Hi Mara, the machine builders we supply keep asking for an arm that they can bolt beside a lathe or a packing machine and sell as part of it. So let's do a six-axis collaborative robot arm, with a parallel gripper on it so that it works from the first day. Reckon on 400 a year, at a middle price.

It must carry 7 kg at the tool flange, on top of the gripper, in any pose. The flange has to get 900 mm from the shoulder axis and repeat within ±0.2 mm. The gripper should handle parts up to 45 mm wide and 4 kg. Every axis needs ±150° and 130°/s. People work right next to it, so keep the tool at 1 m/s or less, stop it when it bumps into someone, hold the pose if the power fails, and let people see what state it's in. The elbow joint swings under low guard hoods, so keep its bare housing within 115 mm diameter. With the gripper and its mounting the whole thing stays under 36 kg, so two people can lift it. There's coolant mist about: IP54.

It runs off our existing control box through one cable: 48 V, EtherCAT, 350 W on average. Tools fit to ISO 9409-1-50-4-M6, and customers want 24 V and at least two signals each way up there for their own tools. It stands on tables with M6 threads on a 25 mm grid, inside 250 x 350 mm, plug aside. We have lathes, mills, grinders, lasers, a press brake, welding, printers and a paint line. Outside we can get forging, extrusions, plastic and rubber moulding, sand and die casting, heat treatment, anodising, circuit assembly and the usual catalogue parts.

## Design

## What 7 kg asks of each axis

The arm's proportions come first. I take 450 mm from shoulder (J2) to elbow (J3), 350 mm on to the wrist bend (J5) and 228 mm to the flange: 1,028 mm straight, against the 900 asked. The tool axis stands 183 mm beside the forearm's roll axis (J4), and this offset adds to the levers. Own weight, gripper included, is an estimate to be tested.

| Axis | Worst lever of the 7 kg, mm | Payload, N m | Own weight, N m | Total | Motor x ratio x 0.75 | Brake x ratio |
|---|---|---|---|---|---|---|
| J2 | 450 + √(578² + 183²) = 1,056 | 72.5 | 94.5 | 167 | 177 | 242 |
| J3 | 606 | 41.6 | 36.5 | 78 | 86 | 145 |
| J4 | √(183² + 228²) = 292 | 20 | 12 | 32 | 34 | 71 |
| J5 | 228 | 15.7 | 7.8 | 23.5 | 34 | 71 |

The 0.75 allows for gear losses. J1 carries no weight about its upright axis, and J6 none with a centred load. They repeat the drives of J2 and J5, so six axes need only three drive sizes.

## Turning motor torque into a steady flange

| Choice | Alternative | At this arm's limits | Taken |
|---|---|---|---|
| Reduction | direct drive | J2 needs 167 / 1.95 = 86 of its 15 mm motor stacks, 1.3 m | strain wave gear |
| Gear type | planetary, 3' of play | 0.8 mm at 900 mm, against ±0.2 | strain wave gear |
| Position | output encoder alone, 16 bit | one count is 0.0055°, 0.1 mm at the flange | encoders on motor and output |
| Links | milled from solid | the shoulder's block, 297 x 184 x 150, weighs 22 kg | cored castings |
| Leads | gripped at both ends of a 125 mm tube | 175° / 0.125 m = 1,400°/m | 500 mm or more between grips, 350°/m |

Ratios of 121 and 101 put the motors at about 3,030 rpm for 150°/s on J1 to J3 and 180°/s on the wrist, within their 3,100 rpm.

## Getting the elbow under the hood

A catalogue gear of the elbow's size is 110 mm across. Add 2 for the seal's bore, 3 for the casting's walls and 3 for the trim hoop, and the joint is 118 mm, over the 115 allowed. I order the gear with standard teeth but a slimmer brim and bearing, 96 mm across, which gives 104. Its maker must confirm the life of the narrower diaphragm.

Slimness also means small screws. At friction 0.15, twelve M3 at 3.4 kN on the 74 mm output circle pass 12 x 3,400 x 0.15 x 0.037 = 226 N m. Eight M5 at 8.9 kN on 42 mm pass 224. J3's peak is 150.

## A drive that can be run in on the bench

Each joint is a hollow module: output flange, gear with crossed roller bearing, bearing plate, frameless motor, brake, encoder and round drive board. Building the drive straight into its link would save a housing, but it could be run in only together with its casting. The module drops into the casting from its output side and is screwed to a seat.

The motors are wide and short, because the boards of J2, J3 and J5 already stand close to the cover's land in their castings. Webbed rotors keep their inertia down. The boards of J1 and J2 switch 14 A, 26 A at peak, and an aluminium bridge carries their heat to the motor housing.

## Links that turn one corner each

Every link is one right-angle bend with walls of 4 to 4.5 mm, a wide back and a tight throat. The opening in the back supports the core, lets a key reach the joint screws in four of the links, and takes a moulded cover. Upper arm and elbow are separate castings, since one piece would need a core round two corners. The elbow is bonded over a 20 mm deep spigot, clocked by a dowel and backed by eight M4. If J3's peak fell on those screws alone, each would carry 4 x 150 / (8 x 0.094) = 800 N.

## Leads that survive the twist

Power and bus leads pass through tubes in the hollow shafts. At J1 to J5 a grommet grips them on the drive's side; beyond the joint they turn freely in a bush and have their slack. J6 has its slack coiled behind the drive. The gripper hangs on the tool socket by a lead of about 130 mm: a cable of its own to the control box would be a second one, with loops along the whole arm that can snag. One bight is left, which stands 66 mm out from the wrist and can still catch, so it needs an angled plug or a guard. The serial line's two wires, 24 V, its return and the four signals fill the socket's eight pins. The tool board has a serial port for it, and gives 24 V at 1.2 A through a 2 A plug, since the gripper's 1 A would leave a 1 A plug no margin. The gripper's draw counts toward the 350 W.

## Knowing where it is, and stopping

The cable tube turns with the output and carries a code ring over a reader on the drive board. Drive and control box compare it with the motor's encoder and stop the arm if they part. Spring-applied brakes close without power. Collisions are found from motor current: torque sensors would be more sensitive, but they add length and cost to every joint.

## Tool end, gripper and foot

A tool board gives 24 V, two outputs, two inputs and a serial line, and lights a ring round the wrist. The gripper is bought: 50 mm stroke, 130 N. At the tip this puts 130 x 124 / (16 x 8² / 6) = 94 MPa in the 8 mm fingers at their screw holes, a third of 6061-T6's yield; the threaded holes' fatigue has still to be worked out, and may ask for thicker fingers. A 220 x 300 x 15 mm plate takes the table's M6 grid and gives the foot its four M8 and two dowels.

## How the pieces are made at 400 a year

| Pieces | Material | Process and what it asks |
|---|---|---|
| Base, six links | A356 | sand cast, since 400 of each doesn't repay metal dies; machined only where other pieces fit; painted |
| Six covers | ABS | injection moulded; draft on bosses and screw wells |
| Gaskets; hoops | foam; ABS | laser-cut; hoops rolled hot |
| Motor housings, bearing plates | 6061-T6 | turned from bar; holes milled |
| Output flanges, tool flange | 7075-T6 | turned, drilled, tapped, anodised |
| Motor shafts | 42CrMo4 | turned, hardened under the seal, ground |
| Cable tubes | phenolic (J1, J2), stainless 304 | sawn; seats 0.25 over size take up the stock's scatter |
| Cable plates | 5052-H32 | laser-cut |
| Heat bridges, table plate | 6061-T6 | milled |
| Tool housing, gripper adapter | 6061-T6 | turned, milled |
| Light ring | polycarbonate | turned |
| Fingers; pads | 6061-T6; NBR | laser-cut |
| Boards | FR4 | assembled outside |

Gears, bearings, motors, brakes, encoders, seals and connectors are bought.

## Order of assembly and service

1. Build the modules and run them in.
2. Fit J1 in the shoulder, screw on the base, plug J1 in through J2's open seat, then fit J2 and screw the base to the table plate.
3. Work outward with the joints at mid-travel, plugging in and tying each module's leads, and tighten each link through its cover opening, the elbow by its radial screws from outside. J5's module goes in after the first wrist link is screwed on, because it blocks those screws.
4. Fit the tool end, close covers and hoops, then screw on the gripper and plug it into the tool socket.

For service, a cover gives access to the leads, and a module comes out whole once the next link and the lip seal are off.

## Check against the brief

| Target | Verdict |
|---|---|
| 7 kg at the flange, any pose | not shown: J2 has 177 for 167 N m and J4 34 for 32, only 6% over on an estimated own weight, which must be worked out piece by piece, with stronger drives if it is higher; for J4's gear see below |
| Flange at 900 mm | met, 1,028 |
| ±0.2 mm | to be tested |
| Parts 45 mm, 4 kg | size met, 50 mm; torque not shown before that weight is known, J4 sees 12 + 4 x 9.81 x 0.48 = 31 of 34 N m; the grip missed: at rest it needs friction of 39 / (2 x 130) = 0.15 at the pads, to be tested, but jolts and coolant call for twice that, 0.30, so the pads must be shaped to carry the part, with lips inside the (50 - 45) / 2 = 2.5 mm a side that the stroke leaves, at the cost of a pair of fingers for each kind, since the pads are glued on; where the lips stand and how strong they are has still to be worked out from the customers' parts, for every pose |
| ±150°, 130°/s | met at the joints: ±175° (J6 ±215°), 150°/s or more; the controller keeps links apart within that and off the table, over which J2 stops near 125° (450 x sin 35° + 52 = 310 of its 314 mm height): the buyer must say if that will do, else the foot must rise |
| 1 m/s limit, stop on a bump | missed as long as one controller a joint watches over them (see below); with the second, to be tested |
| Hold on power failure | met, every brake exceeds its load, J2's by the smallest factor: 242 for 167 N m |
| State visible | met, light ring |
| Elbow 115 mm | met: 104 at the joint, about 108 across the housing's bend |
| 36 kg | met on estimated weights, 31.9 |
| IP54 | seals on every joint and cover of the arm, but the seats of base, links and tool housing on the output flanges still need sealant, and the gripper's own rating is still open, for its maker to give; to be tested, with ABS and polycarbonate in the customers' coolant |
| 48 V, EtherCAT, one cable | met at the arm, with the gripper too, which has its 24 V and serial line from the tool socket; whether the existing box has the three motor feeds and the brake rail must be asked, and what it lacks added |
| 350 W mean | about 7 A x 48 V = 336 W, which leaves 14 W in the mean for the second controllers (see below) and the gripper, which alone can draw 24 V x 1 A = 24 W: missed at that draw, so the controller must hold the arm's own mean down by the excess, and the pace left has to be worked out |
| ISO flange; tool signals | met; two each way, for a tool that takes the gripper's place on flange and socket |
| M6 grid, 250 x 350 mm | met, 220 x 300 |
| Middle price | not costed: castings and bought units must be quoted first |

I accept the first of these weak spots; the rest stay open:

- Between the fingers the arm can't hold 7 kg: J4 would need 45 N m.
- J4's worst 32 N m lies just over its gear's 31 N m rating at 2,000 rpm, though under the 51 N m permitted mean, so hard continuous use shortens its life, which must be worked out, and a larger gear taken if it is too short.
- Travel has no hard stops, so a joint let go and pushed by hand can tear its leads; each needs one.
- Both encoder readings pass through one controller, so I claim no safety certificate. Beside people that won't do: each drive board needs a second controller that reads the output encoder and the motor current itself, shares them with the other five, since the tool's speed depends on all six joints, watches that speed, travel and bumps, and can cut the current of motor and brake on its own, which costs money, and space that the 66 mm boards of J3 to J6 must still be shown to have. The model still lacks this, the hard stops, the shaped pads, the sealant on the output flanges and the angled plug or guard for the gripper's lead, and I release nothing until all are in.
- J3's board stands an estimated 1.6 mm from its casting. The first castings must be measured there, and the core altered if they come too close.

design.py (build123d, millimetres) builds the pieces and their assembly, and ends with product, the parts list, where each made piece names the folder of its shop programs. Its other words: bodies: what moves as one, the first standing still; joins: how the copies of a body hold; joints: a tree, each at 0 in the pose drawn; couples: gears, screws, belts and cables; cables: drawn only; order: each copy with the way it comes from, and how far; show: about six seconds of the product at work; stands: false if it is held, hung or bolted down; mounted: what a wall, door or bench holds; yearly: how many are made in a year; spec: the ratings, loads, sizes and flows of such a product; drives: what moves each axis; tools: tool points with their payload; unit: two parts of one bought reducer or screw; tolerances: datums, sizes and fits that matter, by piece. Part 1 of 3:

FILE: design.py
import functools
import math
from collections import defaultdict
from types import SimpleNamespace as Sizes

from build123d import *


# ---- Axes
BASE_HEIGHT = 77.5  # mounting face to the J1 seam
SHOULDER_RISE, SHOULDER_SIDE = 222, 109
UPPER_ARM, UPPER_ARM_SIDE, ELBOW_DROP, ELBOW_STEP = 450, 77, 96, 30.5
FOREARM, FOREARM_SIDE = 267, 75
WRIST_RISE, WRIST_SIDE = 83, 114
HAND_RISE, HAND_SIDE = 168, 69
TOOL_LENGTH = 60
POSE = (40, -4, 79, 0, -97, 15)  # J1 to J6, from the upright pose
TRAVEL = (175, 175, 175, 175, 175, 215)  # each way; within it the controller keeps the links off each other and off the table

# ---- Fits and threads
LEAD_IN = 0.5  # chamfer on pilots, bores and shaft ends
PILOT_PLAY = 0.03  # off the diameter of each spigot
LINK_PLAY = 0.1  # the same where it enters a casting
GEAR_PLAY = 0.01  # the same between the ground pilots of a gear and its bearing
BOND_PLAY = 0.04  # on the diameter of bonded seats
BEARING_GRIP, BEARING_PLAY = 0.01, 0.02  # k5 journals, H7 pockets; the bearings are shielded, greased for life, and of clearance C3
RUBBER_GRIP = 0.2  # seals and bushes are this much over their bores
DOWEL_GRIP, DOWEL_PLAY = 0.02, 0.1  # reamed under in one piece, drilled over in the other
SEAM_GAP = 0.6  # between links that turn on each other
SPOT_FACE, SPOT_DEPTH = {5: 11, 6: 11.5}, 1.5  # under screw heads on cast faces
PITCH = {2: 0.4, 3: 0.5, 4: 0.7, 5: 0.8, 6: 1.0, 8: 1.25}
CLEAR = {2: 2.4, 3: 3.4, 4: 4.5, 5: 5.5, 6: 6.6, 8: 9}
HEAD = {2: 3.8, 3: 5.5, 4: 7, 5: 8.5, 6: 10, 8: 13}  # ISO 4762
HEX_KEY = {2: 1.5, 3: 2.5, 4: 3, 5: 4, 6: 5, 8: 6}

# ---- Joint modules: z runs toward the output, from the face under the flexspline's brim
PLATE_T, PLATE_RIM, PLATE_PILOT, PLATE_BOSS = 2.5, 4, 1.2, 13  # bearing plate
SEAT, SPIGOT, PILOT_LENGTH = 9, 1.3, 4  # the housing's flange seats in the link at -SEAT
REAR_WALL, REAR_LIP, WAVE_WASHER = 7, 1.2, 0.8
OIL_SEAL, SEAL_LIFT = 7, 0.5  # it stands clear of the front bearing
FELT_T, FELT_SEAT = 3, 2.4  # keeps the grease out of the hollow shaft
RING_SCREWS, RING_START = 12, 15  # on the fixed and on the output bolt circle
CASE_SCREWS, CASE_SCREW_SEAT = 3, 11.5  # M3: they keep the module together on the bench
PLUG_PILOT, PLUG_WEB, PLUG_THREAD = 3, 4, 7  # wave generator on the shaft's nose
RACE_PILOT, RACE_RIB = 1.5, 1.5  # depth and width: a rib on the flexspline's brim centres the output bearing
DOWEL, DOWEL_LENGTH, DOWEL_DEPTH = 4, 10, 5
TUBE_PROUD = 2  # the cable tube stands out of the output flange
TUBE_PLAY = 0.25  # in its seat and its bearing: more than the stock scatters. It is set in epoxy, on a mandrel that centres it on the flange's register
AIR_GAP = 0.5
ROTOR_HUB, ROTOR_WEB = 2, 3  # a rotor carries its magnets on a web, which keeps its inertia low
O_RING = 1.5
BRAKE_PLATE, BRAKE_DISC, BRAKE_ARMATURE, BRAKE_GAP, BRAKE_SCREW_SEAT, BRAKE_START = 1.5, 2, 1.7, 0.3, 10.5, 30
HUB_LIFT, HUB_PLAY = 0.5, 0.2  # the brake's hub slides on its flat, between the rear journal and the encoder's ring
RING_TOP, SET_SCREW_AT, SET_SCREW_LENGTH = 5.5, 4, 4  # the encoder's ring, from the brake's back; two M2 set screws
BRAKE_PILOT = 1.1  # enters the bore of the housing's rear lip, and centres the brake on the shaft
READER_T, READER_GAP, READER_ANGLE = 3.5, 0.4, 210
READER_SCREWS, READER_LEAD, READER_PINS, READER_SPAN = 21, 26, 35, 42  # degrees from its middle
READER_PIN, READER_PIN_DEPTH = 2, 3  # two dowels set the reader on the brake: its gap holds within 0.15
# The output encoder: a code ring on the cable tube's tail, which turns with the output flange, over a reader on the drive board
CODE_RING_T, CODE_RING_SCREWS, CODE_RING_START, CODE_GAP = 4, 3, 60, 0.5
CODE_READER, CODE_READER_ANGLE = (4, 4, 2.5), 210
POST_THREAD = 8.5
BOARD_T, CABLE_PLATE_T, CABLE_PLATE_ARM = 1.6, 2, 8
CABLE_POST = 10
BOARD_HOLE, BOARD_TURN, FACING_MOTOR = 3.2, 30, ("motor", "brake", "encoder")
POWER_PINS = (1.9, 3.5)  # MR30: hole and pitch
SOCKET_TURN = {"power out": 180}  # it has the inlet's pins, and its earth pin faces a post
BUS_PINS = (0.75, 2)  # JST PHD, 2 x 4: the same
GROMMET_HOLE, BUSH_LIP, BUSH_GRIP, BUSH_WALL = 16, 1.5, 5, 2
LEAD, LANE_CIRCLE = 4, 6.5  # power and bus leads, and the circle on which they pass a joint
LEAD_PITCH, LEAD_BEND = 4.6, 14  # side by side in their slack, and their tightest bend there
TOOL_RUN = 8.5  # how far the lead runs straight in the tool housing
LOOP_START, LOOP_PITCH, LOOP_QUARTERS = 75, 36, 8  # their slack in the forearm
# Their slack beyond J1, J4 and J5: where it starts over the bush and its turn there, then its bends (toward, angle, radius, rise)
SLACK = {0: (20, 115, ((0, 90, 16, 0), (90, 148, 24, 0), (90, 225, 52, 0), (90, 232, 20, 14.5))),
         3: (-6, 250, ((0, 90, 16, 0), (90, 130, LEAD_BEND, 0), (90, 520, 34, -14))),
         4: (-6, 100, ((0, 90, 16, 0), (90, 130, LEAD_BEND, 0), (90, 510, 34, -14)))}
# That of J6 lies behind its drive: radius, first height over the board, pitch, eighths of a turn and last angle;
# then its way out of the tube (radius, height), and its way from the tie
COIL, COIL_ENTRY, COIL_EXIT = (19, 35, LEAD_PITCH, 28, 350), ((2, 4), (5, 15), (11, 23), (16, 32)), ((-7, 7, 17), (-15, 13, 19))
TIE_POSTS = {"in": (0, 30), "out": (2, 25)}  # the leads are tied beside their plugs: the cable plate's arm, and the post on it
LEAD_TIE, LEAD_TIE_T, LEAD_TIE_DROP, POST_FLATS = 2.5, 1, 5, 5.5
LEAD_SLOT, LEAD_SLOT_LENGTH, LEAD_SLOT_DEPTH, LEAD_SLOT_ANGLE, LEAD_GROMMET_T = 6, 7, 11, 105, 4
CORE_PITCH, CORES_AT, CORE_BIGHT = 1.9, 3.1, 4  # the motor's three cores: in the slot, and how far their slack rises past the plug's end
CORE_BEND = 5.5  # where they turn into the slot; up to there they are bedded in silicone, clear of the rotor
MR30, PLUG_STROKE = (11.8, 5.2, 15), 10  # socket with its plug, and the room to pull the motor's plug
# The heat bridge of J1 and J2, in the board's frame: a foot on the motor housing, and a shelf over the brake with a land under the six switches
BRIDGE_FOOT, BRIDGE_SHELF, BRIDGE_TOP, BRIDGE_CLEAR, BRIDGE_CORNER = (40, 78), 30.5, 21.5, 1, 4.5
BRIDGE_SCREWS, BRIDGE_CIRCLE, BRIDGE_SEAT, BRIDGE_RIM = (49, 69), 80, 14, 93
SWITCH_ROW, THERMAL_PAD, THERMAL_GAP = 17.5, (44, 6.5, 1.5), 1.2

# What stands behind the motor, in two sizes. Sockets are (angle, radius) on the drive board.
LARGE = Sizes(name="Large", wall=29.5, bearing=(30, 42, 7), bearing_name="ball bearing 6806-2Z/C3, 30 x 42 x 7", front=(35, 47, 7),
              front_name="ball bearing 6807-2Z/C3, 35 x 47 x 7",
              seal=45, bore=22, plug_circle=29.5, plug_screws=6, plug_screw=3, tube=20, tube_stock=0.2, tube_wall=1.5, tube_length=125,
              tube_name="Large", felt=24, hub=28, flat=1, core=1.7,
              brake=64, brake_length=16, brake_name="Shoulder", brake_circle=56, brake_torque=2, brake_grams=270,
              ring_bore=25, ring=36, code_ring=36, post_circle=72, post=25, board=82, board_hole=22, face=53, lanes=4,
              sockets={"power in": (38, 33), "bus in": (322, 34), "bus out": (276, 34), "motor": (60, 35.5),
                       "brake": (160, 36.5), "encoder": (200, 36.5)})
SMALL = Sizes(name="Small", wall=26.5, bearing=(20, 32, 7), bearing_name="ball bearing 6804-2Z/C3, 20 x 32 x 7", front=(25, 37, 7),
              front_name="ball bearing 6805-2Z/C3, 25 x 37 x 7",
              seal=35, bore=15, plug_circle=20.5, plug_screws=6, plug_screw=2, tube=14, tube_stock=0.1, tube_wall=0.5, tube_length=100,
              tube_name="Small", felt=17, hub=19, flat=0.7, core=1.4,
              brake=48, brake_length=12.5, brake_name="Wrist", brake_circle=41, brake_torque=0.7, brake_grams=130,
              ring_bore=17.5, ring=26, code_ring=28, post_circle=56, post=20, board=66, board_hole=15.5, face=36, lanes=2,
              sockets={"power in": (31, 26.5), "power out": (89, 26.5), "bus in": (324, 28), "bus out": (276, 28), "motor": (60, 27.5),
                       "brake": (160, 28.5), "encoder": (200, 28.5)})
LONG = Sizes(**{**vars(SMALL), **dict(wall=29.5, face=42, tube_name="Long", tube_length=114, post=25,  # for a longer gear, motor and brake
                                      brake_name="Elbow", brake_length=17.5, brake_torque=1.2, brake_grams=190)})
# rated, peak: N m at the joint, with a quarter lost in the gear. torque: the motor's. gear_rated: the gear's own. ratio: to the circular spline.
SHOULDER_JOINT = Sizes(name="Shoulder", rear=LARGE, gear=32, ratio=121, gear_rated="178 N m", rated=175, peak=330, speed=150, torque=1.95,
                       race=142, rollers=116, track=3.5, race_bore=86, brim=3, race_top=23, inner_top=25, spline=110, spline_top=42, cup=81, nose=29, o_ring=86,
                       ring_screw=5, mount_circle=132, mount_length=45, out_circle=100, out_length=30, out_seat=47.5, seat_ring=15, seat_thread=14.5,
                       pilot=120, seam=37, lip_seal=7, link_screw=6, link_screws=10, link_circle=56, link_length=20, bulkhead=10, way=36,
                       stator=110, stack=15, winding=5, stator_bore=88, rim=2.2, slots=27, poles=24, rotor_rim=5.5, rotor_bore=51,
                       case=116, motor_grams=(355, 125, 249))
# The elbow's gear has the teeth, cup and wave generator of its size; brim, spline and bearing are ordered slimmer, to fit inside the skin.
ELBOW_JOINT = Sizes(name="Elbow", rear=LONG, gear=25, ratio=121, gear_rated="87 N m, slim brim to order", rated=85, peak=150, speed=150, torque=0.95,
                    race=96, rollers=79, track=2.5, race_bore=67, brim=2, race_top=12, inner_top=23, spline=80, spline_top=33, cup=63, nose=25, o_ring=65,
                    ring_screw=3, mount_circle=90, mount_length=30, out_circle=74, out_length=20, out_seat=37.5, seat_ring=10, seat_thread=11,
                    pilot=84, seam=21, lip_seal=4, link_screw=5, link_screws=8, link_circle=42, link_length=16, bulkhead=8, way=20,
                    stator=78, stack=16, winding=4.5, stator_bore=60, rim=2, slots=18, poles=16, rotor_rim=5, rotor_bore=32,
                    case=82, motor_grams=(216, 58, 149))
WRIST_JOINT = Sizes(name="Wrist", rear=SMALL, gear=17, ratio=101, gear_rated="31 N m at 2000 rpm, 51 N m permitted mean",
                    rated=34, peak=54, speed=180, torque=0.45,
                    race=80, rollers=63, track=2, race_bore=47, brim=2, race_top=16, inner_top=17, spline=60, spline_top=27, cup=43, nose=19, o_ring=45,
                    ring_screw=3, mount_circle=74, mount_length=35, out_circle=54, out_length=20, out_seat=31.5, seat_ring=10, seat_thread=11,
                    pilot=68, seam=26, lip_seal=5, link_screw=5, link_screws=6, link_circle=36, link_length=16, bulkhead=8, way=20,
                    stator=62, stack=14, winding=4, stator_bore=46, rim=1.6, slots=18, poles=16, rotor_rim=4, rotor_bore=26,
                    case=66, motor_grams=(130, 35, 82))
JOINTS = (SHOULDER_JOINT, SHOULDER_JOINT, ELBOW_JOINT, WRIST_JOINT, WRIST_JOINT, WRIST_JOINT)
for s in (SHOULDER_JOINT, ELBOW_JOINT, WRIST_JOINT):
    s.stack_top = -PLATE_T - 1 - s.winding
    s.stack_low = s.stack_top - s.stack
    s.back = -s.rear.wall - REAR_WALL  # the housing's rear face
    s.face = s.rear.face  # the output flange's face
    s.mouth = s.face - s.seam  # how far the flange enters the next link
    s.well, s.seal_bore = s.race + 0.6, s.race + 2
    s.flange_low = s.seam - s.lip_seal - 1.5
    s.race_pilot = s.rollers + 1 + 2 * RACE_RIB
    s.tail = s.back - s.rear.brake_length - RING_TOP  # the shaft's rear end
    s.relief = MR30[2] + PLUG_STROKE - s.rear.post  # a step in the rear face, under the motor's plug
    s.coils = (s.stator_bore + 2.6, s.stator - 2 * s.rim)
    s.wide = s.coils[0] / 2 > s.rear.sockets["motor"][1]  # its windings lie further out than its plug

# ---- Links: each is one right-angle bend. The axes of its legs cross at its origin; the inlet leg runs along x, the outlet leg along y.
# outer, inner: half widths of the outlet leg at its root. back, throat: lengths of the two blends along each leg.
# cover: the angle of its normal from -x, and its distance from the centre of the back. window: its middle and half axes.
SHOULDER_D, ELBOW_D, WRIST_D = 150, 104, 90
SHOULDER = Sizes(name="Shoulder", inlet=SHOULDER_RISE, outlet=SHOULDER_SIDE, d_in=SHOULDER_D, d_out=SHOULDER_D, outer=75, inner=75,
                 back=(160, 146), throat=(80, 12), wall=4.5, fillet=3,
                 cover=(52, 124), window=(12, 60, 43), screws=((-25, 42), (72, 21)))
ARM = Sizes(name="Upper arm", inlet=UPPER_ARM_SIDE, outlet=UPPER_ARM - ELBOW_DROP, d_in=SHOULDER_D, d_out=ELBOW_D, outer=70, inner=63,
            back=(124, 130), throat=(12, 26), wall=4.5, fillet=3,
            cover=(32, 99), window=(-7, 50, 37), screws=((-54, 31), (35, 30)))
ELBOW = Sizes(name="Elbow", inlet=ELBOW_DROP, outlet=UPPER_ARM_SIDE + ELBOW_STEP, d_in=ELBOW_D, d_out=ELBOW_D, outer=52, inner=52,
              back=(108, 108), throat=(14, 14), wall=4, fillet=2,
              cover=(45, 91), window=(0, 45, 23), screws=((-32, 23), (32, 23)))
LOWER_ARM = Sizes(name="Forearm", inlet=FOREARM_SIDE, outlet=FOREARM, d_in=ELBOW_D, d_out=WRIST_D, outer=57, inner=54,
                  back=(104, 106), throat=(14, 20), wall=4, fillet=2,
                  cover=(33, 83), window=(-6, 42, 28), screws=((-41, 24), (31, 24)))
WRIST = Sizes(name="First wrist link", inlet=WRIST_RISE, outlet=WRIST_SIDE, d_in=WRIST_D, d_out=WRIST_D, outer=45, inner=45,
              back=(94, 96), throat=(13, 22), wall=4, fillet=2,
              cover=(45, 77.5), window=(4, 38, 25), screws=((-31, 0), (18, 25)))
HAND = Sizes(name="Second wrist link", inlet=HAND_SIDE, outlet=HAND_RISE, d_in=WRIST_D, d_out=WRIST_D, outer=45, inner=45,
             back=(88, 88), throat=(14, 16), wall=4, fillet=2,
             cover=(35, 69), window=(-4, 36, 26), screws=((-34, 20), (34, 20)))
LINKS = {k.name: k for k in (SHOULDER, ARM, ELBOW, LOWER_ARM, WRIST, HAND)}
SECTIONS = 28
DECK, COVER_THREAD = 5, 7  # the land under each cover
COVER_WALL, COVER_LAND, COVER_BOSS, COVER_SINK, COVER_SEAT = 2.5, 0.5, 9.5, 6.2, 2.4
COVER_COLLAR = 6.5  # stands on the deck, through the gasket
COVER_EAR = 12  # deck and gasket ring each screw, also where it stands in the window
COVER_DRAFT = 1  # on the diameter, in 20 mm
GASKET_T, GASKET_GAP = 1.5, 1  # closed-cell foam, squeezed by a third
RECESS = 1.2  # the deck lies this deep in the link, so that only a fine seam shows
HOOP_T, HOOP_WIDTH, NECK = 1.5, 20, 21
HOOP_SLIT, HOOP_FILM = 0.4, 0.05  # the gap between a hoop's ends, and the adhesive on its back
RADIAL_SCREW, RADIAL_SCREWS, RADIAL_AT, RADIAL_SINK, RADIAL_THREAD = 4, 8, 14, 0.4, 10  # under the elbow's lower hoop
COUNTERSINK = 8.96  # ISO 10642 M4
SLEEVE_WALL, SLEEVE_DEPTH, SLEEVE_RING, SLEEVE_STEP = 5, 20, 26, 18  # where the elbow is bonded over the upper arm's spigot
SPIGOT_D, SPIGOT_BORE, SPIGOT_RING, SPIGOT_DOWEL = ELBOW_D - 2 * SLEEVE_WALL - BOND_PLAY, 76, 8, 85

# ---- Foot
TABLE_PLATE = (220, 300, 15)
TABLE_HOLES = [(x, y) for x in (-87.5, 87.5) for y in (-125, -100, 100, 125)]  # M6 on the table's 25 mm grid
TABLE_SINK = (11, 7)
FOOT_D, FOOT_T, FOOT_BORE, FOOT_DRAFT = 186, 12, 139, 1.5
FOOT_CIRCLE, FOOT_SCREW, FOOT_DOWEL, FOOT_DOWEL_DEPTH = 168, 8, 6, 8
FOOT_SLOT = 2.5  # one dowel stands in a hole, the other in a slot with so much travel
CLIP_AT, CLIP_POST, CLIP_BORE, CLIP_WIDTH, CLIP_T = (36, -12), 25, 9.5, 9.5, 1  # a P-clip squeezes the four leads before the socket
FOOT_O_RING, FOOT_GROOVE = (146, 3), (145, 153, 2.4)  # shuts the base off on the table plate
INLET_HEIGHT, INLET_FLAT, INLET_PAD, INLET_BORE, INLET_SCREWS = 32, 73, 30, 20, 22.6  # M23 socket with the 28 mm square flange
FOOT_RECESS, EARTH_RADIUS, EARTH_ANGLE, EARTH_WIRE, EARTH_WASHER = 102, 41, 108, 3, 0.8
LUG_HOLE, LUG_B, LUG_T, LUG_F, LUG_H, LUG_BARREL, LUG_CRIMP, LUG_SLEEVE = 4.3, 8.5, 0.8, 7.8, 10.5, 4, 4.8, 4.9  # crimp ring terminal M4, blue
INLET_FLANGE, INLET_T, INLET_LENGTH, INLET_THREAD = 28, 3, 22, 23
ARM_PLUG_END, ARM_CABLE = 66, 11

# ---- Tool end
TOOL_HOUSING, TOOL_BORE, TOOL_PILOT, TOOL_PLATE = 47, 68, 2, 7
TOOL_CIRCLE, TOOL_SCREWS, TOOL_THREAD, TOOL_SEAT = 76, 6, 9, 2.6
LIGHT_NECK, LIGHT_WIDTH, LIGHT_HOLE, LIGHT_AT = 85, 11, 4, 38.5
TOOL_SOCKET_AT, TOOL_SOCKET_ANGLE, TOOL_SOCKET_FLAT, TOOL_SOCKET_THREAD, TOOL_SOCKET_PITCH = 27, 15, 44, 10, 0.75
TOOL_SOCKET_FLANGE, TOOL_SOCKET_TAIL = 13, 12  # M8 panel socket, IEC 61076-2-104
TOOL_BOARD, TOOL_BOARD_HOLE, TOOL_POST, TOOL_POST_CIRCLE = 64, 20, 18, 54
TOOL_PLUGS = {"feed": (235, 24), "tool": (TOOL_SOCKET_ANGLE, 24)}  # on top of the board, facing its hole
ISO_PILOT, ISO_CIRCLE, ISO_SCREW, ISO_THREAD, ISO_DOWEL, ISO_RECESS, ISO_DEPTH = 63, 50, 6, 9.5, 6, 31.5, 6  # ISO 9409-1-50-4-M6

# ---- Gripper
GRIPPER_D, GRIPPER_LENGTH, GRIPPER_FLATS, GRIPPER_FOOT, GRIPPER_CIRCLE, GRIPPER_PILOT = 75, 100, 54, 6, 64, (30, 3)
ADAPTER_T, ADAPTER_SPIGOT, ADAPTER_SEAT = 15, 4, 8.2
GLAND_ANGLE, GLAND_AT, GLAND_LENGTH = 160, 14, 14
STROKE, OPENING = 50, 30
PINION, PINION_SHAFT = 10, (6, 12)
JAW_WIDTH, JAW_RAIL, JAW_GAP, JAW_LUG, JAW_HOLES = 24, 10, 0.5, (8, 20), (12, 11)
FINGER_LENGTH, FINGER_WIDTH, FINGER_T, FINGER_TIP, FINGER_TAPER = 135, 24, 8, 12, 40
PAD_T, PAD_LENGTH = 1.5, 70
TOOL_CABLE, GRIPPER_PLUG = 5, (10, 33)  # the gripper's lead, and its plug in the tool socket

UP, DOWN = (Align.CENTER, Align.CENTER, Align.MIN), (Align.CENTER, Align.CENTER, Align.MAX)


# ---- Features
def outline(steps):
    """(radius, z) corners of a turned section from (diameter, z) or (diameter, z, chamfer)."""
    corners, points = [Vector(step[0] / 2, step[1]) for step in steps], []
    for k, step in enumerate(steps):
        sides = (corners[k - 1], corners[(k + 1) % len(steps)])
        points += [corners[k] + (side - corners[k]).normalized() * step[2] for side in sides] if len(step) > 2 else [corners[k]]
    return [(p.X, p.Y) for k, p in enumerate(points) if (p - points[k - 1]).length > 1e-6]


def half_section(steps, on=Plane.XY):
    """The face that is revolved about the z axis of a plane."""
    return Face(Wire.make_polygon([on.from_local_coords((r, 0, z)) for r, z in outline(steps)]))


def turned(steps):
    with BuildPart() as piece:
        revolve(half_section(steps), Axis.Z)
    return piece.part


def ring(bore, outside, low, high):
    return [(bore, low), (outside, low), (outside, high), (bore, high)]


def circle_of(diameter, count, start=0, z=0):
    return [Rot(0, 0, start + 360 * k / count) * Pos(diameter / 2, 0, z) for k in range(count)]


def round_about(diameter, count, start, z):
    """Places on a cylinder, with z pointing outward."""
    return [at * Rot(0, 90, 0) for at in circle_of(diameter, count, start, z)]


def drill(places, d, depth):
    with Locations(*places):
        Cylinder(d / 2, depth, align=DOWN, mode=Mode.SUBTRACT)


def sink(places, d, height):
    """A counterbore or spot face, from its floor upward."""
    with Locations(*places):
        Cylinder(d / 2, height, align=UP, mode=Mode.SUBTRACT)


def tap(places, m, depth):
    """A thread, and the core hole three pitches deeper."""
    core, floor = m - PITCH[m], -depth - 3 * PITCH[m]
    hole = turned([(0, 0), (0, floor), (core, floor), (core, -depth), (m, -depth), (m, 0)])
    with Locations(*places):
        add(hole, mode=Mode.SUBTRACT)


def dowel_seat(places):
    """Reamed and blind, so that the pin can't walk."""
    drill(places, DOWEL - DOWEL_GRIP, DOWEL_DEPTH)
    drill(places, DOWEL - 0.2, DOWEL_DEPTH + 1)


def mount_holes(s, z):
    return circle_of(s.mount_circle, RING_SCREWS, RING_START, z)


def case_holes(s, z):
    return circle_of(s.mount_circle, CASE_SCREWS, 0, z)


def output_holes(s, z):
    return circle_of(s.out_circle, RING_SCREWS, RING_START, z)


def link_holes(s, z):
    return circle_of(s.link_circle, s.link_screws, 180 / s.link_screws, z)


def dowel_hole(s, z):
    return circle_of(s.link_circle, 1, 0, z)


def plug_holes(s, z):
    return circle_of(s.rear.plug_circle, s.rear.plug_screws, 0, z)


def brake_holes(r, z):
    return circle_of(r.brake_circle, 3, BRAKE_START, z)


def post_holes(r, z):
    return circle_of(r.post_circle, 3, 0, z)


def board_holes(r, z):
    return [Rot(0, 0, BOARD_TURN) * at for at in post_holes(r, z)]


def reader_holes(r, z, spread=READER_SCREWS):
    return [Rot(0, 0, READER_ANGLE + side * spread) * Pos((r.ring + r.brake) / 4, 0, z) for side in (-1, 1)]


def bridge_holes(z, turn=0):
    return [circle_of(BRIDGE_CIRCLE, 1, angle + turn, z)[0] for angle in BRIDGE_SCREWS]


def rear_holes(s):
    """The threads in a motor housing's rear face."""
    return [behind(s) * at for at in brake_holes(s.rear, 0) + post_holes(s.rear, 0) + (bridge_holes(0, -BOARD_TURN) if s.rear is LARGE else [])]


def set_screw_holes(diameter):
    return round_about(diameter, 4, 45, SET_SCREW_AT)[:2]


def code_ring_holes(diameter):
    return round_about(diameter, CODE_RING_SCREWS, CODE_RING_START, CODE_RING_T / 2)


def code_track(r):
    """The radius at which the output encoder's reader stands under its ring."""
    return (r.code_ring - CODE_READER[0]) / 2


def radial_holes(diameter, z):
    return round_about(diameter, RADIAL_SCREWS, 180 / RADIAL_SCREWS, z)


def spigot_dowel(z):
    return circle_of(SPIGOT_DOWEL, 1, 0, z)


def behind(s):
    """The frame on the housing's rear face, z pointing away from the output."""
    return Pos(0, 0, s.back) * Rot(180, 0, 0)


# ---- Links
def inlet(k):
    return Plane((k.inlet, 0, 0), x_dir=(0, 1, 0), z_dir=(1, 0, 0))


def outlet(k):
    return Plane((0, k.outlet, 0), x_dir=(1, 0, 0), z_dir=(0, 1, 0))


def deck(k):
    normal = Vector(-1, 0, 0).rotate(Axis.Z, k.cover[0])
    centre = Vector(k.back[0] - k.outer, k.back[1] - k.d_in / 2)
    return Plane(centre + normal * k.cover[1], x_dir=normal.rotate(Axis.Z, -90), z_dir=normal)


def cover_holes(k, z):
    return [Pos(x, side * y, z) for x, y in k.screws for side in ((-1, 1) if y else (0,))]


def window(k):
    with BuildSketch() as opening:
        with Locations((k.window[0], 0)):
            Ellipse(*k.window[1:])
        with Locations(*cover_holes(k, 0)):
            Circle(COVER_EAR / 2, mode=Mode.SUBTRACT)
        roots = [corner for corner in opening.vertices() if abs(corner.Y) > 1]
        if roots:
            fillet(roots, k.fillet)
    return opening.sketch


def blend(start, corner, end, lengths):
    """One side of a bend: its start, the arc round its corner, and its end."""
    start, corner, end = Vector(start), Vector(corner), Vector(end)
    first, last = (corner + (p - corner).normalized() * length for p, length in zip((start, end), lengths))
    return start, Edge.make_bezier(first, corner, last, weights=[1, math.sqrt(0.5), 1]), end


def taper(k, y):
    """Outer and inner half width of the outlet leg at y."""
    r_in, r_out = k.d_in / 2, k.d_out / 2
    return r_out + (k.outer - r_out) * (k.outlet - y) / (k.outlet + r_in), r_out + (k.inner - r_out) * (k.outlet - y) / (k.outlet - r_in)


@functools.cache
def bend(name, wall=0):
    """A link's body, lofted through ellipses that span from its back to its throat, and on past both ends; with a wall, the room inside."""
    k, sections = LINKS[name], []
    r_in, r_out = k.d_in / 2, k.d_out / 2
    back_start, back, back_end = blend((k.inlet, -r_in), (-k.outer, -r_in), (-r_out, k.outlet), k.back)
    throat_start, throat, throat_end = blend((k.inlet, r_in), (k.inner, r_in), (r_out, k.outlet), k.throat)
    before, after = (back @ 0 - back_start).length, (back @ 1 - back_end).length
    for step in range(SECTIONS + 1):
        run = (before + back.length + after) * step / SECTIONS - before
        t = min(max(run / back.length, 0), 1)
        far, near = back @ t, throat @ t
        if not 0 <= run <= back.length:
            far_end, near_end, share = (back_start, throat_start, -run / before) if run < 0 else (back_end, throat_end, (run - back.length) / after)
            pace = min(throat.length / back.length * (far_end - far).length / (near_end - near).length, 1)
            far, near = far + (far_end - far) * share, near + (near_end - near) * (pace * share + (1 - pace) * share ** 2)
        far, near = far + (back % t).cross(Vector(0, 0, wall)), near - (throat % t).cross(Vector(0, 0, wall))
        middle, across = (far + near) / 2, (near - far) / 2
        up = Vector(0, 0, r_in + (sum(taper(k, middle.Y)) / 2 - r_in) * t * t * (3 - 2 * t) - wall)
        quarters = ((across, up), (up, -across), (-across, -up), (-up, across))
        pull = 4 / 3 * math.tan(math.pi / 8)
        sections.append(Wire([Edge.make_bezier(middle + p, middle + p + q * pull, middle + q + p * pull, middle + q) for p, q in quarters]))
    past = [(before + back.length + after) * step / SECTIONS for step in (1, 2, 3)]
    return Solid.make_loft([Pos(x, 0, 0) * sections[0] for x in past[::-1]] + sections + [Pos(0, y, 0) * sections[-1] for y in past])


def skin(name, wall=0):
    return bend(name, wall).split(inlet(LINKS[name]), Keep.BOTTOM).split(outlet(LINKS[name]), Keep.BOTTOM)


def seat_depth(s):
    return s.seam + SEAT + s.seat_ring


def bulkhead_depth(s):
    return s.mouth + s.bulkhead + SPOT_DEPTH


SHOULDER.ends = (seat_depth(SHOULDER_JOINT), seat_depth(SHOULDER_JOINT))  # how far the inlet's and the outlet's thick rings reach in
ARM.ends = (bulkhead_depth(SHOULDER_JOINT), SPIGOT_RING)
ELBOW.ends = (SLEEVE_RING, seat_depth(ELBOW_JOINT))
LOWER_ARM.ends = (bulkhead_depth(ELBOW_JOINT), seat_depth(WRIST_JOINT))
WRIST.ends = (bulkhead_depth(WRIST_JOINT), seat_depth(WRIST_JOINT))
HAND.ends = (bulkhead_depth(WRIST_JOINT), seat_depth(WRIST_JOINT))


def room(k):
    """The cored hollow of a link, with the window under its cover."""
    with BuildPart() as hollow:
        add(skin(k.name, k.wall))
        split(bisect_by=deck(k).offset(-DECK), keep=Keep.BOTTOM)
        for end, d, depth in zip((inlet(k), outlet(k)), (k.d_in, k.d_out), k.ends):
            with BuildSketch(Plane(end.origin, end.x_dir, -end.y_dir)):  # the thick ring, which runs out into the throat
                Polygon((-d, 1), (-d, -depth), (d / 2 + 1, -depth), (d / 2 + 1 + depth / 2, 1), align=None)
                fillet(vertices().group_by(Axis.Y)[0].sort_by(Axis.X)[-1], 2 * k.fillet)
            extrude(amount=d, both=True, mode=Mode.SUBTRACT)
        fillet([edge for edge in hollow.edges() if sum(face.geom_type == GeomType.BSPLINE for face in hollow.faces() if edge in face.edges()) == 1], k.fillet)
        extrude(deck(k).offset(-DECK - 1) * window(k), DECK + 2)
    return hollow.part


def shell(k):
    add(skin(k.name))
    extrude(deck(k).location * rim_at(k, RECESS), k.d_in / 4, dir=deck(k).z_dir, mode=Mode.SUBTRACT)
    add(room(k), mode=Mode.SUBTRACT)
    tap([deck(k).location * at for at in cover_holes(k, 0)], 3, COVER_THREAD)


def bore(end, steps, mode=Mode.SUBTRACT):
    revolve(half_section(steps, end.rotated(end.z_dir * 7)), Axis(end.origin, end.z_dir), mode=mode)


def seat(end, d, s):
    """Takes a joint module: lip seal's bore, well, seat and pilot."""
    floor, seal = -s.seam - SEAT, -SEAM_GAP - s.lip_seal
    bore(end, [(0, 1), (d + 4, 1), (d + 4, -SEAM_GAP), (s.seal_bore, -SEAM_GAP, LEAD_IN), (s.seal_bore, seal), (s.well, seal), (s.well, floor),
               (s.pilot, floor, LEAD_IN), (s.pilot, -seat_depth(s) - 1), (0, -seat_depth(s) - 1)])
    tap([end.location * at for at in mount_holes(s, floor)], s.ring_screw, s.seat_thread)


def bulkhead(end, s):
    """Takes an output flange; the screws go in through the cover's window."""
    bore(end, [(0, 1), (s.pilot + 2 + 2 * LEAD_IN, 1), (s.pilot, -LEAD_IN), (s.pilot, -s.mouth), (s.way, -s.mouth),
               (s.way, -bulkhead_depth(s) - 1), (0, -bulkhead_depth(s) - 1)])
    drill([end.location * at for at in link_holes(s, -s.mouth)], CLEAR[s.link_screw], s.bulkhead + 1)
    drill([end.location * at for at in link_holes(s, -s.mouth - s.bulkhead)], SPOT_FACE[s.link_screw], SPOT_DEPTH + 1)
    drill([end.location * at for at in dowel_hole(s, -s.mouth)], DOWEL + DOWEL_PLAY, s.bulkhead + SPOT_DEPTH + 1)


def neck(end, d):
    bore(end, ring(d - 2 * HOOP_T, d + 4, -NECK, 1))


def sleeve(end, d, gap):
    """Bonded over a spigot with retaining compound, which seals it too. A dowel clocks it, and countersunk radial screws back the bond up."""
    inside, top = d - 2 * SLEEVE_WALL, d - 2 * HOOP_T - 2 * RADIAL_SINK
    bore(end, [(0, 1), (d + 4, 1), (d + 4, -gap), (inside, -gap, LEAD_IN), (inside, -SLEEVE_DEPTH), (inside - SLEEVE_STEP, -SLEEVE_DEPTH),
               (inside - SLEEVE_STEP, -SLEEVE_RING - 1), (0, -SLEEVE_RING - 1)])
    neck(end, d)
    drill([end.location * at for at in spigot_dowel(-SLEEVE_DEPTH)], DOWEL + DOWEL_PLAY, SLEEVE_RING - SLEEVE_DEPTH + 1)
    clear = CLEAR[RADIAL_SCREW]
    hole = turned([(0, 1), (COUNTERSINK + 2, 1), (clear, (clear - COUNTERSINK) / 2), (clear, -SLEEVE_WALL), (0, -SLEEVE_WALL)])
    with Locations(*[end.location * at for at in radial_holes(top, -RADIAL_AT)]):
        add(hole, mode=Mode.SUBTRACT)


def make_shoulder():
    with BuildPart() as link:
        shell(SHOULDER)
        seat(inlet(SHOULDER), SHOULDER_D, SHOULDER_JOINT)
        seat(outlet(SHOULDER), SHOULDER_D, SHOULDER_JOINT)
        neck(outlet(SHOULDER), SHOULDER_D)
    return link.part


def make_upper_arm():
    end = outlet(ARM)
    with BuildPart() as link:
        shell(ARM)
        bulkhead(inlet(ARM), SHOULDER_JOINT)
        bore(end, [(0, -1), (SPIGOT_D, -1), (SPIGOT_D, SLEEVE_DEPTH, LEAD_IN), (0, SLEEVE_DEPTH)], Mode.ADD)
        drill([end.location * Pos(0, 0, SLEEVE_DEPTH)], SPIGOT_BORE, SLEEVE_DEPTH + SPIGOT_RING + 1)
        drill([end.location * at for at in radial_holes(SPIGOT_D, RADIAL_AT)], RADIAL_SCREW, RADIAL_THREAD)
        dowel_seat([end.location * at for at in spigot_dowel(SLEEVE_DEPTH)])
    return link.part


def make_elbow():
    with BuildPart() as link:
        shell(ELBOW)
        sleeve(inlet(ELBOW), ELBOW_D, SEAM_GAP)
        seat(outlet(ELBOW), ELBOW_D, ELBOW_JOINT)
        neck(outlet(ELBOW), ELBOW_D)
    return link.part


def make_forearm():
    with BuildPart() as link:
        shell(LOWER_ARM)
        bulkhead(inlet(LOWER_ARM), ELBOW_JOINT)
        seat(outlet(LOWER_ARM), WRIST_D, WRIST_JOINT)
    return link.part


def make_first_wrist_link():
    with BuildPart() as link:
        shell(WRIST)
        bulkhead(inlet(WRIST), WRIST_JOINT)
        neck(inlet(WRIST), WRIST_D)
        seat(outlet(WRIST), WRIST_D, WRIST_JOINT)
        neck(outlet(WRIST), WRIST_D)
    return link.part


def make_second_wrist_link():
    with BuildPart() as link:
        shell(HAND)
        bulkhead(inlet(HAND), WRIST_JOINT)
        seat(outlet(HAND), WRIST_D, WRIST_JOINT)
    return link.part


def crown(k, wall, z):
    """What a link's body has above z, in the frame of its cover."""
    return skin(k.name, wall).transform_shape(deck(k).forward_transform).split(Plane.XY.offset(z), Keep.TOP)


def rim_at(k, z):
    """The link's outline at a height over the deck, laid on the deck."""
    return crown(k, 0, z).faces().filter_by(GeomType.PLANE)[0].translate((0, 0, -z))


def cover_crown(k):
    with BuildPart() as solid:
        add(crown(k, 0, GASKET_GAP + COVER_LAND))
        extrude(solid.faces().filter_by(GeomType.PLANE)[0], COVER_LAND, dir=(0, 0, -1))
    return solid.part


def cover_hollow(k):
    boss = turned([(0, GASKET_GAP), (COVER_BOSS, GASKET_GAP), (COVER_BOSS + COVER_DRAFT, 20), (0, 20)])
    with BuildPart() as hollow:
        add(crown(k, COVER_WALL, GASKET_GAP))
        with Locations(*cover_holes(k, 0)):
            add(boss, mode=Mode.SUBTRACT)
    return hollow.part


def cover_hole():
    return turned([(0, 0), (CLEAR[3], 0), (CLEAR[3], COVER_SEAT), (COVER_SINK, COVER_SEAT), (COVER_SINK + COVER_DRAFT, 20), (0, 20)])


def cover(k):
    with BuildPart() as cap:
        add(cover_crown(k))
        add(cover_hollow(k), mode=Mode.SUBTRACT)
        with Locations(*cover_holes(k, 0)):
            Cylinder(COVER_COLLAR / 2, GASKET_GAP, align=UP)
            add(cover_hole(), mode=Mode.SUBTRACT)
    return cap.part


def gasket(k):
    with BuildPart() as sheet:
        extrude(rim_at(k, GASKET_GAP + COVER_LAND), GASKET_T, dir=(0, 0, 1))
        extrude(window(k), GASKET_T, mode=Mode.SUBTRACT)
        drill(cover_holes(k, GASKET_T), COVER_COLLAR, GASKET_T)
    return sheet.part


def hoop_bore(d):
    return d - 2 * HOOP_T + 2 * HOOP_FILM


def hoop(d):
    """A self-adhesive trim band, which is sprung round its neck and rubbed down."""
    inside = hoop_bore(d)
    with BuildPart() as band:
        revolve(half_section(ring(inside, inside + 2 * HOOP_T, 0, HOOP_WIDTH)), Axis.Z)
        Box(d, HOOP_SLIT, HOOP_WIDTH, align=Align.MIN, mode=Mode.SUBTRACT)
    return band.part


# ---- Joint modules: made pieces
def lip_bore(r):
    return r.bearing[1] + BEARING_PLAY - 4


def housing_steps(s):
    r, pilot, pocket = s.rear, s.pilot - PILOT_PLAY, s.rear.bearing[1] + BEARING_PLAY
    top, stator, step = SPIGOT - PLATE_RIM, s.stator + BOND_PLAY, -SEAT - PILOT_LENGTH
    return [(lip_bore(r), s.back), (s.case, s.back, LEAD_IN), (s.case, step), (s.pilot - LINK_PLAY, step, LEAD_IN), (s.pilot - LINK_PLAY, -SEAT),
            (s.race, -SEAT, 0.3), (s.race, -PLATE_RIM, 0.3),
            (pilot, -PLATE_RIM), (pilot, top, 0.3), (stator, top, LEAD_IN), (stator, s.stack_low), (s.stator - 1.5, s.stack_low), (s.stator - 1.5, -r.wall),
            (pocket, -r.wall, LEAD_IN), (pocket, s.back + REAR_LIP), (lip_bore(r), s.back + REAR_LIP)]


def lead_slot(s):
    """The middle of the slot for the motor's leads, x along it; it runs from the leads toward the windings."""
    return behind(s) * Rot(0, 0, LEAD_SLOT_ANGLE) * Pos(s.rear.sockets["motor"][1], 0, 0) * Rot(0, 0, 180 * s.wide) * Pos(-LEAD_SLOT_LENGTH / 2, 0, 0)


def plug_relief(s):
    """The edge of the step under the motor's plug, x outward."""
    return behind(s) * Rot(0, 0, s.rear.sockets["motor"][0]) * Pos(s.rear.brake / 2, 0, 0)


def motor_housing(s):
    with BuildPart() as housing:
        revolve(half_section(housing_steps(s)), Axis.Z)
        drill(mount_holes(s, -PLATE_RIM), CLEAR[s.ring_screw], SEAT - PLATE_RIM)
        drill(case_holes(s, -PLATE_RIM), 3, SEAT - PLATE_RIM)
        tap(rear_holes(s), 3, POST_THREAD)
        with BuildSketch(lead_slot(s)):
            SlotCenterToCenter(LEAD_SLOT_LENGTH, LEAD_SLOT)
        extrude(amount=-LEAD_SLOT_DEPTH, mode=Mode.SUBTRACT)
        if s.relief:
            with Locations(plug_relief(s)):
                Box(s.case, s.case, s.relief, align=(Align.MIN, Align.CENTER, Align.MAX), mode=Mode.SUBTRACT)
    return housing.part


def bearing_plate_steps(s):
    journal, outside, width = s.rear.front
    shoulder, pilot, pocket = width - PLATE_T, s.spline - PILOT_PLAY, outside + BEARING_PLAY
    floor = shoulder + SEAL_LIFT + OIL_SEAL
    return [(pocket, -PLATE_T, LEAD_IN), (s.pilot, -PLATE_T), (s.pilot, -PLATE_RIM, 0.3), (s.race, -PLATE_RIM, 0.3),
            (s.race, 0, 0.3), (pilot, 0), (pilot, PLATE_PILOT, 0.3),
            (pocket + 4, PLATE_PILOT), (pocket + 4, PLATE_BOSS, LEAD_IN), (journal + 4, PLATE_BOSS), (journal + 4, floor),
            (s.rear.seal, floor), (s.rear.seal, shoulder, 0.3), (pocket, shoulder)]


def bearing_plate(s):
    with BuildPart() as plate:
        revolve(half_section(bearing_plate_steps(s)), Axis.Z)
        drill(mount_holes(s, 0), CLEAR[s.ring_screw], PLATE_RIM)
        drill(case_holes(s, 0), CLEAR[3], PLATE_RIM)
    return plate.part


def shaft_steps(s, stock=0):
    """stock: left on the diameters that are ground."""
    r = s.rear
    front, rear, rotor = r.front[0] + BEARING_GRIP + stock, r.bearing[0] + BEARING_GRIP + stock, s.rotor_bore - BOND_PLAY + stock
    hub, tail = r.hub - BOND_PLAY + stock, r.ring_bore - BOND_PLAY + stock
    ring_seat, shoulder = s.back - r.brake_length - HUB_LIFT, s.back + REAR_LIP + WAVE_WASHER + r.bearing[2]
    collar, stop, edge, lead_in = r.front[0] + 3.5, s.rotor_bore + 2.5, 0.3 + stock / 2, LEAD_IN + stock / 2
    return [(r.bore, s.tail), (tail, s.tail, edge), (tail, ring_seat), (hub, ring_seat, edge), (hub, s.back - HUB_LIFT),
            (rear, s.back - HUB_LIFT + (rear - hub + stock) / 2), (rear, shoulder),
            (r.bearing[0] + 2.5, shoulder), (r.bearing[0] + 2.5, s.stack_low), (rotor, s.stack_low, lead_in), (rotor, s.stack_top), (stop, s.stack_top),
            *([(stop, s.stack_top + 2), (collar, s.stack_top + 2)] if stop > collar else []), (collar, -PLATE_T), (front, -PLATE_T),
            (front, s.nose, lead_in), (r.bore, s.nose)]


def motor_shaft(s):
    with BuildPart() as shaft:
        revolve(half_section(shaft_steps(s)), Axis.Z)
        tap(plug_holes(s, s.nose), s.rear.plug_screw, PLUG_THREAD)
        drill([Pos(0, 0, s.nose)], s.rear.felt, FELT_SEAT)
        with Locations((s.rear.hub / 2 - s.rear.flat, 0, s.back - HUB_LIFT)):  # the flat that drives the brake's disc
            Box(5, s.rear.hub, s.rear.brake_length + 1, align=(Align.MIN, Align.CENTER, Align.MAX), mode=Mode.SUBTRACT)
    return shaft.part


def output_flange_steps(s):
    outside = s.pilot - LINK_PLAY
    return [(0, s.spline_top), (s.spline, s.spline_top), (s.spline, s.flange_low, LEAD_IN), (outside, s.flange_low, LEAD_IN), (outside, s.face, 1), (0, s.face)]


def output_flange(s):
    web = s.face - s.spline_top
    with BuildPart() as flange:
        revolve(half_section(output_flange_steps(s)), Axis.Z)
        drill(output_holes(s, s.face), CLEAR[s.ring_screw], web)
        sink(output_holes(s, s.out_seat), HEAD[s.ring_screw] + 1, web)
        drill(link_holes(s, s.face), s.link_screw, web)  # tapped through; the thread lock seals them against the grease
        dowel_seat(dowel_hole(s, s.face))
        with Locations((0, 0, s.face)):
            CounterSinkHole((s.rear.tube + TUBE_PLAY) / 2, (s.rear.tube + TUBE_PLAY) / 2 + LEAD_IN, web, 90)
    return flange.part


def cable_tube(r):
    return turned(ring(r.tube - 2 * r.tube_wall, r.tube, -r.tube_length, 0))


def cable_plate(r):
    with BuildPart() as plate:
        with BuildSketch():
            Circle(GROMMET_HOLE / 2 + 4)
            with PolarLocations(r.post_circle / 4, 3):
                SlotCenterToCenter(r.post_circle / 2, CABLE_PLATE_ARM)
            fillet([v for v in vertices() if abs(math.hypot(v.X, v.Y) - GROMMET_HOLE / 2 - 4) < 0.01], 3)
            Circle(GROMMET_HOLE / 2, mode=Mode.SUBTRACT)
        extrude(amount=CABLE_PLATE_T)
        drill(post_holes(r, CABLE_PLATE_T), CLEAR[3], CABLE_PLATE_T)
    return plate.part


def bridge_outline():
    edge, rim = SWITCH_ROW - THERMAL_PAD[1] / 2, BRIDGE_RIM / 2
    with BuildSketch() as plan:
        Polygon((0, 0), *(Vector(2 * rim, 0).rotate(Axis.Z, angle) for angle in BRIDGE_FOOT), align=None)
        Circle(rim, mode=Mode.INTERSECT)
        Circle(BRIDGE_SHELF)
        with Locations((0, edge)):
            Rectangle(2 * rim, rim, align=(Align.CENTER, Align.MIN), mode=Mode.INTERSECT)
        fillet([v for v in plan.vertices() if v.Y > edge + 1 and math.hypot(v.X, v.Y) < rim - 1], BRIDGE_CORNER)
        fillet([v for v in plan.vertices() if v.Y < edge + 1 or math.hypot(v.X, v.Y) > rim - 1], 1)
    return plan.sketch

def make_heat_bridge():
    """Takes the power stage's heat to the motor housing, whose flange gives it to the casting."""
    r = LARGE
    with BuildPart() as bridge:
        extrude(bridge_outline(), r.post - THERMAL_GAP)
        with Locations((0, SWITCH_ROW + THERMAL_PAD[1] / 2, BRIDGE_TOP)):  # room for the parts under the board
            Box(r.board, r.board, r.post, align=(Align.CENTER, Align.MIN, Align.MIN), mode=Mode.SUBTRACT)
        sink([Pos()], r.brake + 2 * BRIDGE_CLEAR, r.brake_length + BRIDGE_CLEAR)
        sink([Pos()], r.ring + 2 * BRIDGE_CLEAR, r.brake_length + RING_TOP + BRIDGE_CLEAR)
        drill(bridge_holes(BRIDGE_TOP), CLEAR[3], BRIDGE_TOP)
        sink(bridge_holes(BRIDGE_SEAT), HEAD[3] + 1, BRIDGE_TOP)
    return bridge.part


def make_thermal_pad():
    with BuildPart() as pad:
        Box(*THERMAL_PAD, align=UP)
    return pad.part


def socket_pins(sockets, turn=0):
    grids = {"power": (*POWER_PINS, 1, 3), "motor": (*POWER_PINS, 1, 3), "bus": (*BUS_PINS, 2, 4), "feed": (*BUS_PINS, 2, 4)}
    for role, (angle, radius) in sockets.items():
        if role.split()[0] in grids:
            d, pitch, rows, columns = grids[role.split()[0]]
            with Locations(Rot(0, 0, angle + turn) * Pos(radius, 0, 0)), GridLocations(pitch, pitch, rows, columns):
                Cylinder(d / 2, BOARD_T, align=UP, mode=Mode.SUBTRACT)


def drive_board(r):
    with BuildPart() as board:
        revolve(half_section(ring(r.board_hole, r.board, 0, BOARD_T)), Axis.Z)
        drill(board_holes(r, BOARD_T), BOARD_HOLE, BOARD_T)
        socket_pins(r.sockets, BOARD_TURN)
    return board.part


# ---- Joint modules: bought units
def raceway(s, d):
    """The rollers' square track, halfway up the outer race."""
    middle = (s.brim + s.race_top) / 2
    return [(d, middle - s.track), (d + 2 * s.track, middle), (d, middle + s.track)]


def outer_race(s):
    with BuildPart() as race:
        revolve(half_section([(s.race_pilot, s.brim, 0.3), (s.race_pilot, s.brim + RACE_PILOT + 0.2), (s.rollers + 0.1, s.brim + RACE_PILOT + 0.2),
                              *raceway(s, s.rollers + 0.1), (s.rollers + 0.1, s.race_top), (s.race, s.race_top, 0.3), (s.race, s.brim)]), Axis.Z)
        drill(mount_holes(s, s.race_top), CLEAR[s.ring_screw], s.race_top)
        drill(case_holes(s, s.race_top), CLEAR[3], s.race_top)
        sink(case_holes(s, CASE_SCREW_SEAT), HEAD[3] + 1, s.race_top)
    return race.part


def inner_race(s):
    with BuildPart() as race:
        revolve(half_section([(s.rollers, s.brim + 1), *raceway(s, s.rollers), (s.rollers, s.inner_top), (s.race_bore, s.inner_top),
                              (s.race_bore, s.brim + 1)]), Axis.Z)
        drill(output_holes(s, s.inner_top), s.ring_screw, s.ring_screw + 4)
    return race.part


def flexspline(s):
    pilot, inside, top = s.race_pilot - GEAR_PLAY, s.race_pilot - 2 * RACE_RIB, s.brim + RACE_PILOT
    with BuildPart() as hat:
        revolve(half_section([(s.spline, 0), (s.race, 0), (s.race, s.brim), (pilot, s.brim), (pilot, top), (inside, top), (inside, s.brim),
                              (s.cup, s.brim), (s.cup, s.spline_top - 0.5), (s.cup - 1, s.spline_top - 0.5),
                              (s.cup - 1, s.brim - 0.4), (s.spline, s.brim - 0.4)]), Axis.Z)
        drill(mount_holes(s, s.brim), CLEAR[s.ring_screw], s.brim)
        drill(case_holes(s, s.brim), CLEAR[3], s.brim)
    return hat.part


def circular_spline(s):
    groove, pilot, outside = s.spline_top - 0.8 * O_RING, s.race_bore - GEAR_PLAY, s.spline - PILOT_PLAY
    with BuildPart() as spline:
        revolve(half_section([(s.cup + 0.3, s.inner_top - 2), (pilot, s.inner_top - 2, 0.3), (pilot, s.inner_top),
                              (outside, s.inner_top), (outside, s.spline_top, LEAD_IN),
                              (s.o_ring + 3.8, s.spline_top), (s.o_ring + 3.8, groove), (s.o_ring - 0.4, groove),
                              (s.o_ring - 0.4, s.spline_top), (s.cup + 0.3, s.spline_top)]), Axis.Z)
        sink(output_holes(s, s.inner_top), CLEAR[s.ring_screw], s.spline_top)
    return spline.part


def wave_generator(s):
    r, low, top, web = s.rear, s.nose - PLUG_PILOT, s.spline_top - 1, s.nose + PLUG_WEB
    with BuildPart() as plug:
        revolve(half_section([(r.front[0] + PILOT_PLAY, low, 0.3), (s.cup - 1.2, low, LEAD_IN), (s.cup - 1.2, top, LEAD_IN),
                              (s.cup * 0.65, top), (s.cup * 0.65, web), (r.bore, web),
                              (r.bore, s.nose), (r.front[0] + PILOT_PLAY, s.nose)]), Axis.Z)
        drill(plug_holes(s, web), CLEAR[r.plug_screw], PLUG_WEB)
    return plug.part


def stator(s):
    with BuildPart() as stack:
        revolve(half_section(ring(s.stator_bore, s.stator, 0, s.stack)), Axis.Z)
        with PolarLocations(s.stator_bore / 2, s.slots):  # slot mouths
            Box(2.4, 1.2, s.stack, align=UP, mode=Mode.SUBTRACT)
    return stack.part


def windings(s):
    inside, outside = s.coils
    with BuildPart() as coils:
        for root, tip in ((0, -s.winding), (s.stack, s.stack + s.winding)):
            revolve(half_section([(inside, root), (outside, root), (outside, tip, 1.2), (inside, tip, 1.2)]), Axis.Z)
            with Locations(*circle_of((inside + outside) / 2, s.slots, 0, tip)):
                Box(outside - inside, 1, 1.5 * s.winding, mode=Mode.SUBTRACT)
    return coils.part


def rotor(s):
    outside, recess = s.stator_bore - 2 * AIR_GAP, (s.stack - ROTOR_WEB) / 2
    with BuildPart() as magnets:
        revolve(half_section(ring(s.rotor_bore, outside, 0, s.stack)), Axis.Z)
        for low in (0, s.stack - recess):
            revolve(half_section(ring(s.rotor_bore + 2 * ROTOR_HUB, outside - 2 * s.rotor_rim, low, low + recess)), Axis.Z, mode=Mode.SUBTRACT)
        with PolarLocations(outside / 2, s.poles):  # between the poles
            Box(2, 0.8, s.stack, align=UP, mode=Mode.SUBTRACT)
    return magnets.part


def bearing_ring(sizes, outer):
    d, outside, width = sizes
    track, middle = d + 0.32 * (outside - d), width / 2
    if outer:
        return turned([(track + 0.4, 0), (outside, 0, 0.3), (outside, width, 0.3), (track + 0.4, width), (track + 0.4, middle + 0.25),
                       (track - 0.6, middle + 0.25), (track - 0.6, middle - 0.25), (track + 0.4, middle - 0.25)])
    return turned([(d, 0), (track, 0), (track, middle - 0.26), (track - 0.64, middle - 0.26), (track - 0.64, middle + 0.26),
                   (track, middle + 0.26), (track, width), (d, width)])


def wave_washer(r):
    """Drawn flat, as thick as its fitted height"""
    return turned(ring(r.bearing[1] - 4, r.bearing[1] - 0.3, 0, WAVE_WASHER))


def lip_seal(d, outside, width):
    return turned([(outside, 0), (outside, width), (d + 2, width), (d + 0.02, 1.5), (d + 2, 0.5), (d + 4, width - 1.5),
                   (outside - 3, width - 1.5), (outside - 3, 0)])


def brake_body(r):
    coil, pilot = BRAKE_PLATE + BRAKE_DISC + BRAKE_ARMATURE + BRAKE_GAP, lip_bore(r) - PILOT_PLAY
    with BuildPart() as body:
        revolve(half_section([(r.hub + 6, -BRAKE_PILOT), (pilot, -BRAKE_PILOT, 0.3), (pilot, 0), (r.brake, 0), (r.brake, BRAKE_PLATE),
                              (r.hub + 6, BRAKE_PLATE)]), Axis.Z)
        with Locations(*brake_holes(r, 0)):  # spacers
            Cylinder(2.6, coil, align=UP)
        revolve(half_section([(r.hub + 6, coil), (r.brake, coil), (r.brake, r.brake_length, LEAD_IN), (r.hub + 6, r.brake_length)]), Axis.Z)
        drill(brake_holes(r, r.brake_length), CLEAR[3], r.brake_length)
        sink(brake_holes(r, BRAKE_SCREW_SEAT), HEAD[3] + 0.4, r.brake_length)
        drill(reader_holes(r, r.brake_length), 2, 5)
        drill(reader_holes(r, r.brake_length, READER_PINS), READER_PIN - BEARING_GRIP, READER_PIN_DEPTH)
    return body.part


def brake_armature(r):
    """Pulled off the disc, as it is while the arm is on."""
    low = BRAKE_PLATE + BRAKE_DISC + BRAKE_GAP
    with BuildPart() as plate:
        revolve(half_section(ring(r.hub + 6, r.brake - 0.5, low, low + BRAKE_ARMATURE)), Axis.Z)
        sink(brake_holes(r, low), 5.4, BRAKE_ARMATURE)
    return plate.part


def brake_disc(r):
    """The hub and the disc that slides on it are drawn as one"""
    with BuildPart() as disc:
        with BuildSketch(Plane.XY.offset(HUB_LIFT)):
            Circle(r.hub / 2 + 2.5)
        extrude(amount=r.brake_length - HUB_PLAY)
        with BuildSketch(Plane.XY.offset(BRAKE_PLATE + BRAKE_GAP / 2)):
            Circle(r.brake_circle / 2 - 3.2)
        extrude(amount=BRAKE_DISC)
        with BuildSketch():
            Circle(r.hub / 2)
            with Locations((r.hub / 2 - r.flat + BOND_PLAY / 2, 0)):
                Rectangle(5, r.hub, align=(Align.MIN, Align.CENTER), mode=Mode.SUBTRACT)
        extrude(amount=HUB_LIFT + r.brake_length, mode=Mode.SUBTRACT)
    return disc.part


def encoder_ring(r):
    with BuildPart() as hub:
        revolve(half_section(ring(r.ring_bore, r.ring, HUB_LIFT, RING_TOP)), Axis.Z)
        drill(set_screw_holes(r.ring), 2, (r.ring - r.ring_bore) / 2 + 1)
    return hub.part


def encoder_reader(r):
    with BuildPart() as reader:
        revolve(half_section(ring(r.ring + 2 * READER_GAP, r.brake - 1, 0, READER_T), Plane.XY.rotated((0, 0, READER_ANGLE - READER_SPAN))),
                Axis.Z, 2 * READER_SPAN)
        drill(reader_holes(r, READER_T, READER_PINS), READER_PIN + BOND_PLAY, READER_T)
        drill(reader_holes(r, READER_T), CLEAR[2], READER_T)
        sink(reader_holes(r, READER_T - 1.5), HEAD[2] + 0.4, 2)
    return reader.part


def code_ring(r):
    """Its magnetic track faces the drive board. The set screws centre it on the tube, and are only nipped up."""
    with BuildPart() as hub:
        revolve(half_section(ring(r.tube + TUBE_PLAY, r.code_ring, 0, CODE_RING_T)), Axis.Z)
        chamfer(hub.edges().filter_by(GeomType.CIRCLE).group_by(SortBy.RADIUS)[0], LEAD_IN)
        drill(code_ring_holes(r.code_ring), 2, (r.code_ring - r.tube) / 2 + 1)
    return hub.part


def make_output_encoder_reader():
    with BuildPart() as reader:
        Box(*CODE_READER, align=UP)
    return reader.part


def lanes(r, z):
    return circle_of(LANE_CIRCLE, r.lanes, 0, z)


def grommet(ways, d):
    """In the cable plate: it grips the leads, so that their twist doesn't reach the plugs, or only keeps them off its edge."""
    hole, top = GROMMET_HOLE, CABLE_PLATE_T + BUSH_LIP
    with BuildPart() as bush:
        revolve(half_section([(0, -BUSH_LIP), (hole + 2, -BUSH_LIP, LEAD_IN), (hole + 2, 0), (hole, 0), (hole, CABLE_PLATE_T), (hole + 4, CABLE_PLATE_T),
                              (hole + 4, top, LEAD_IN), (0, top)]), Axis.Z)
        drill([Pos(0, 0, top) * at for at in ways], d, 2 * top)
    return bush.part


def tube_bearing(r):
    """Clipped into the drive board; it keeps the tube's tail off the spinning shaft."""
    way, hole, lip = r.tube + TUBE_PLAY, r.board_hole, 0.6
    with BuildPart() as clip:
        revolve(half_section([(way, -lip, 0.2), (hole + 0.8, -lip, 0.4), (hole + 0.8, 0), (hole, 0), (hole, BOARD_T), (hole + 2.4, BOARD_T),
                              (hole + 2.4, BOARD_T + lip), (way, BOARD_T + lip)]), Axis.Z)
        Box(hole, 2.8, 4 * BOARD_T, align=(Align.MIN, Align.CENTER, Align.CENTER), mode=Mode.SUBTRACT)
    return clip.part
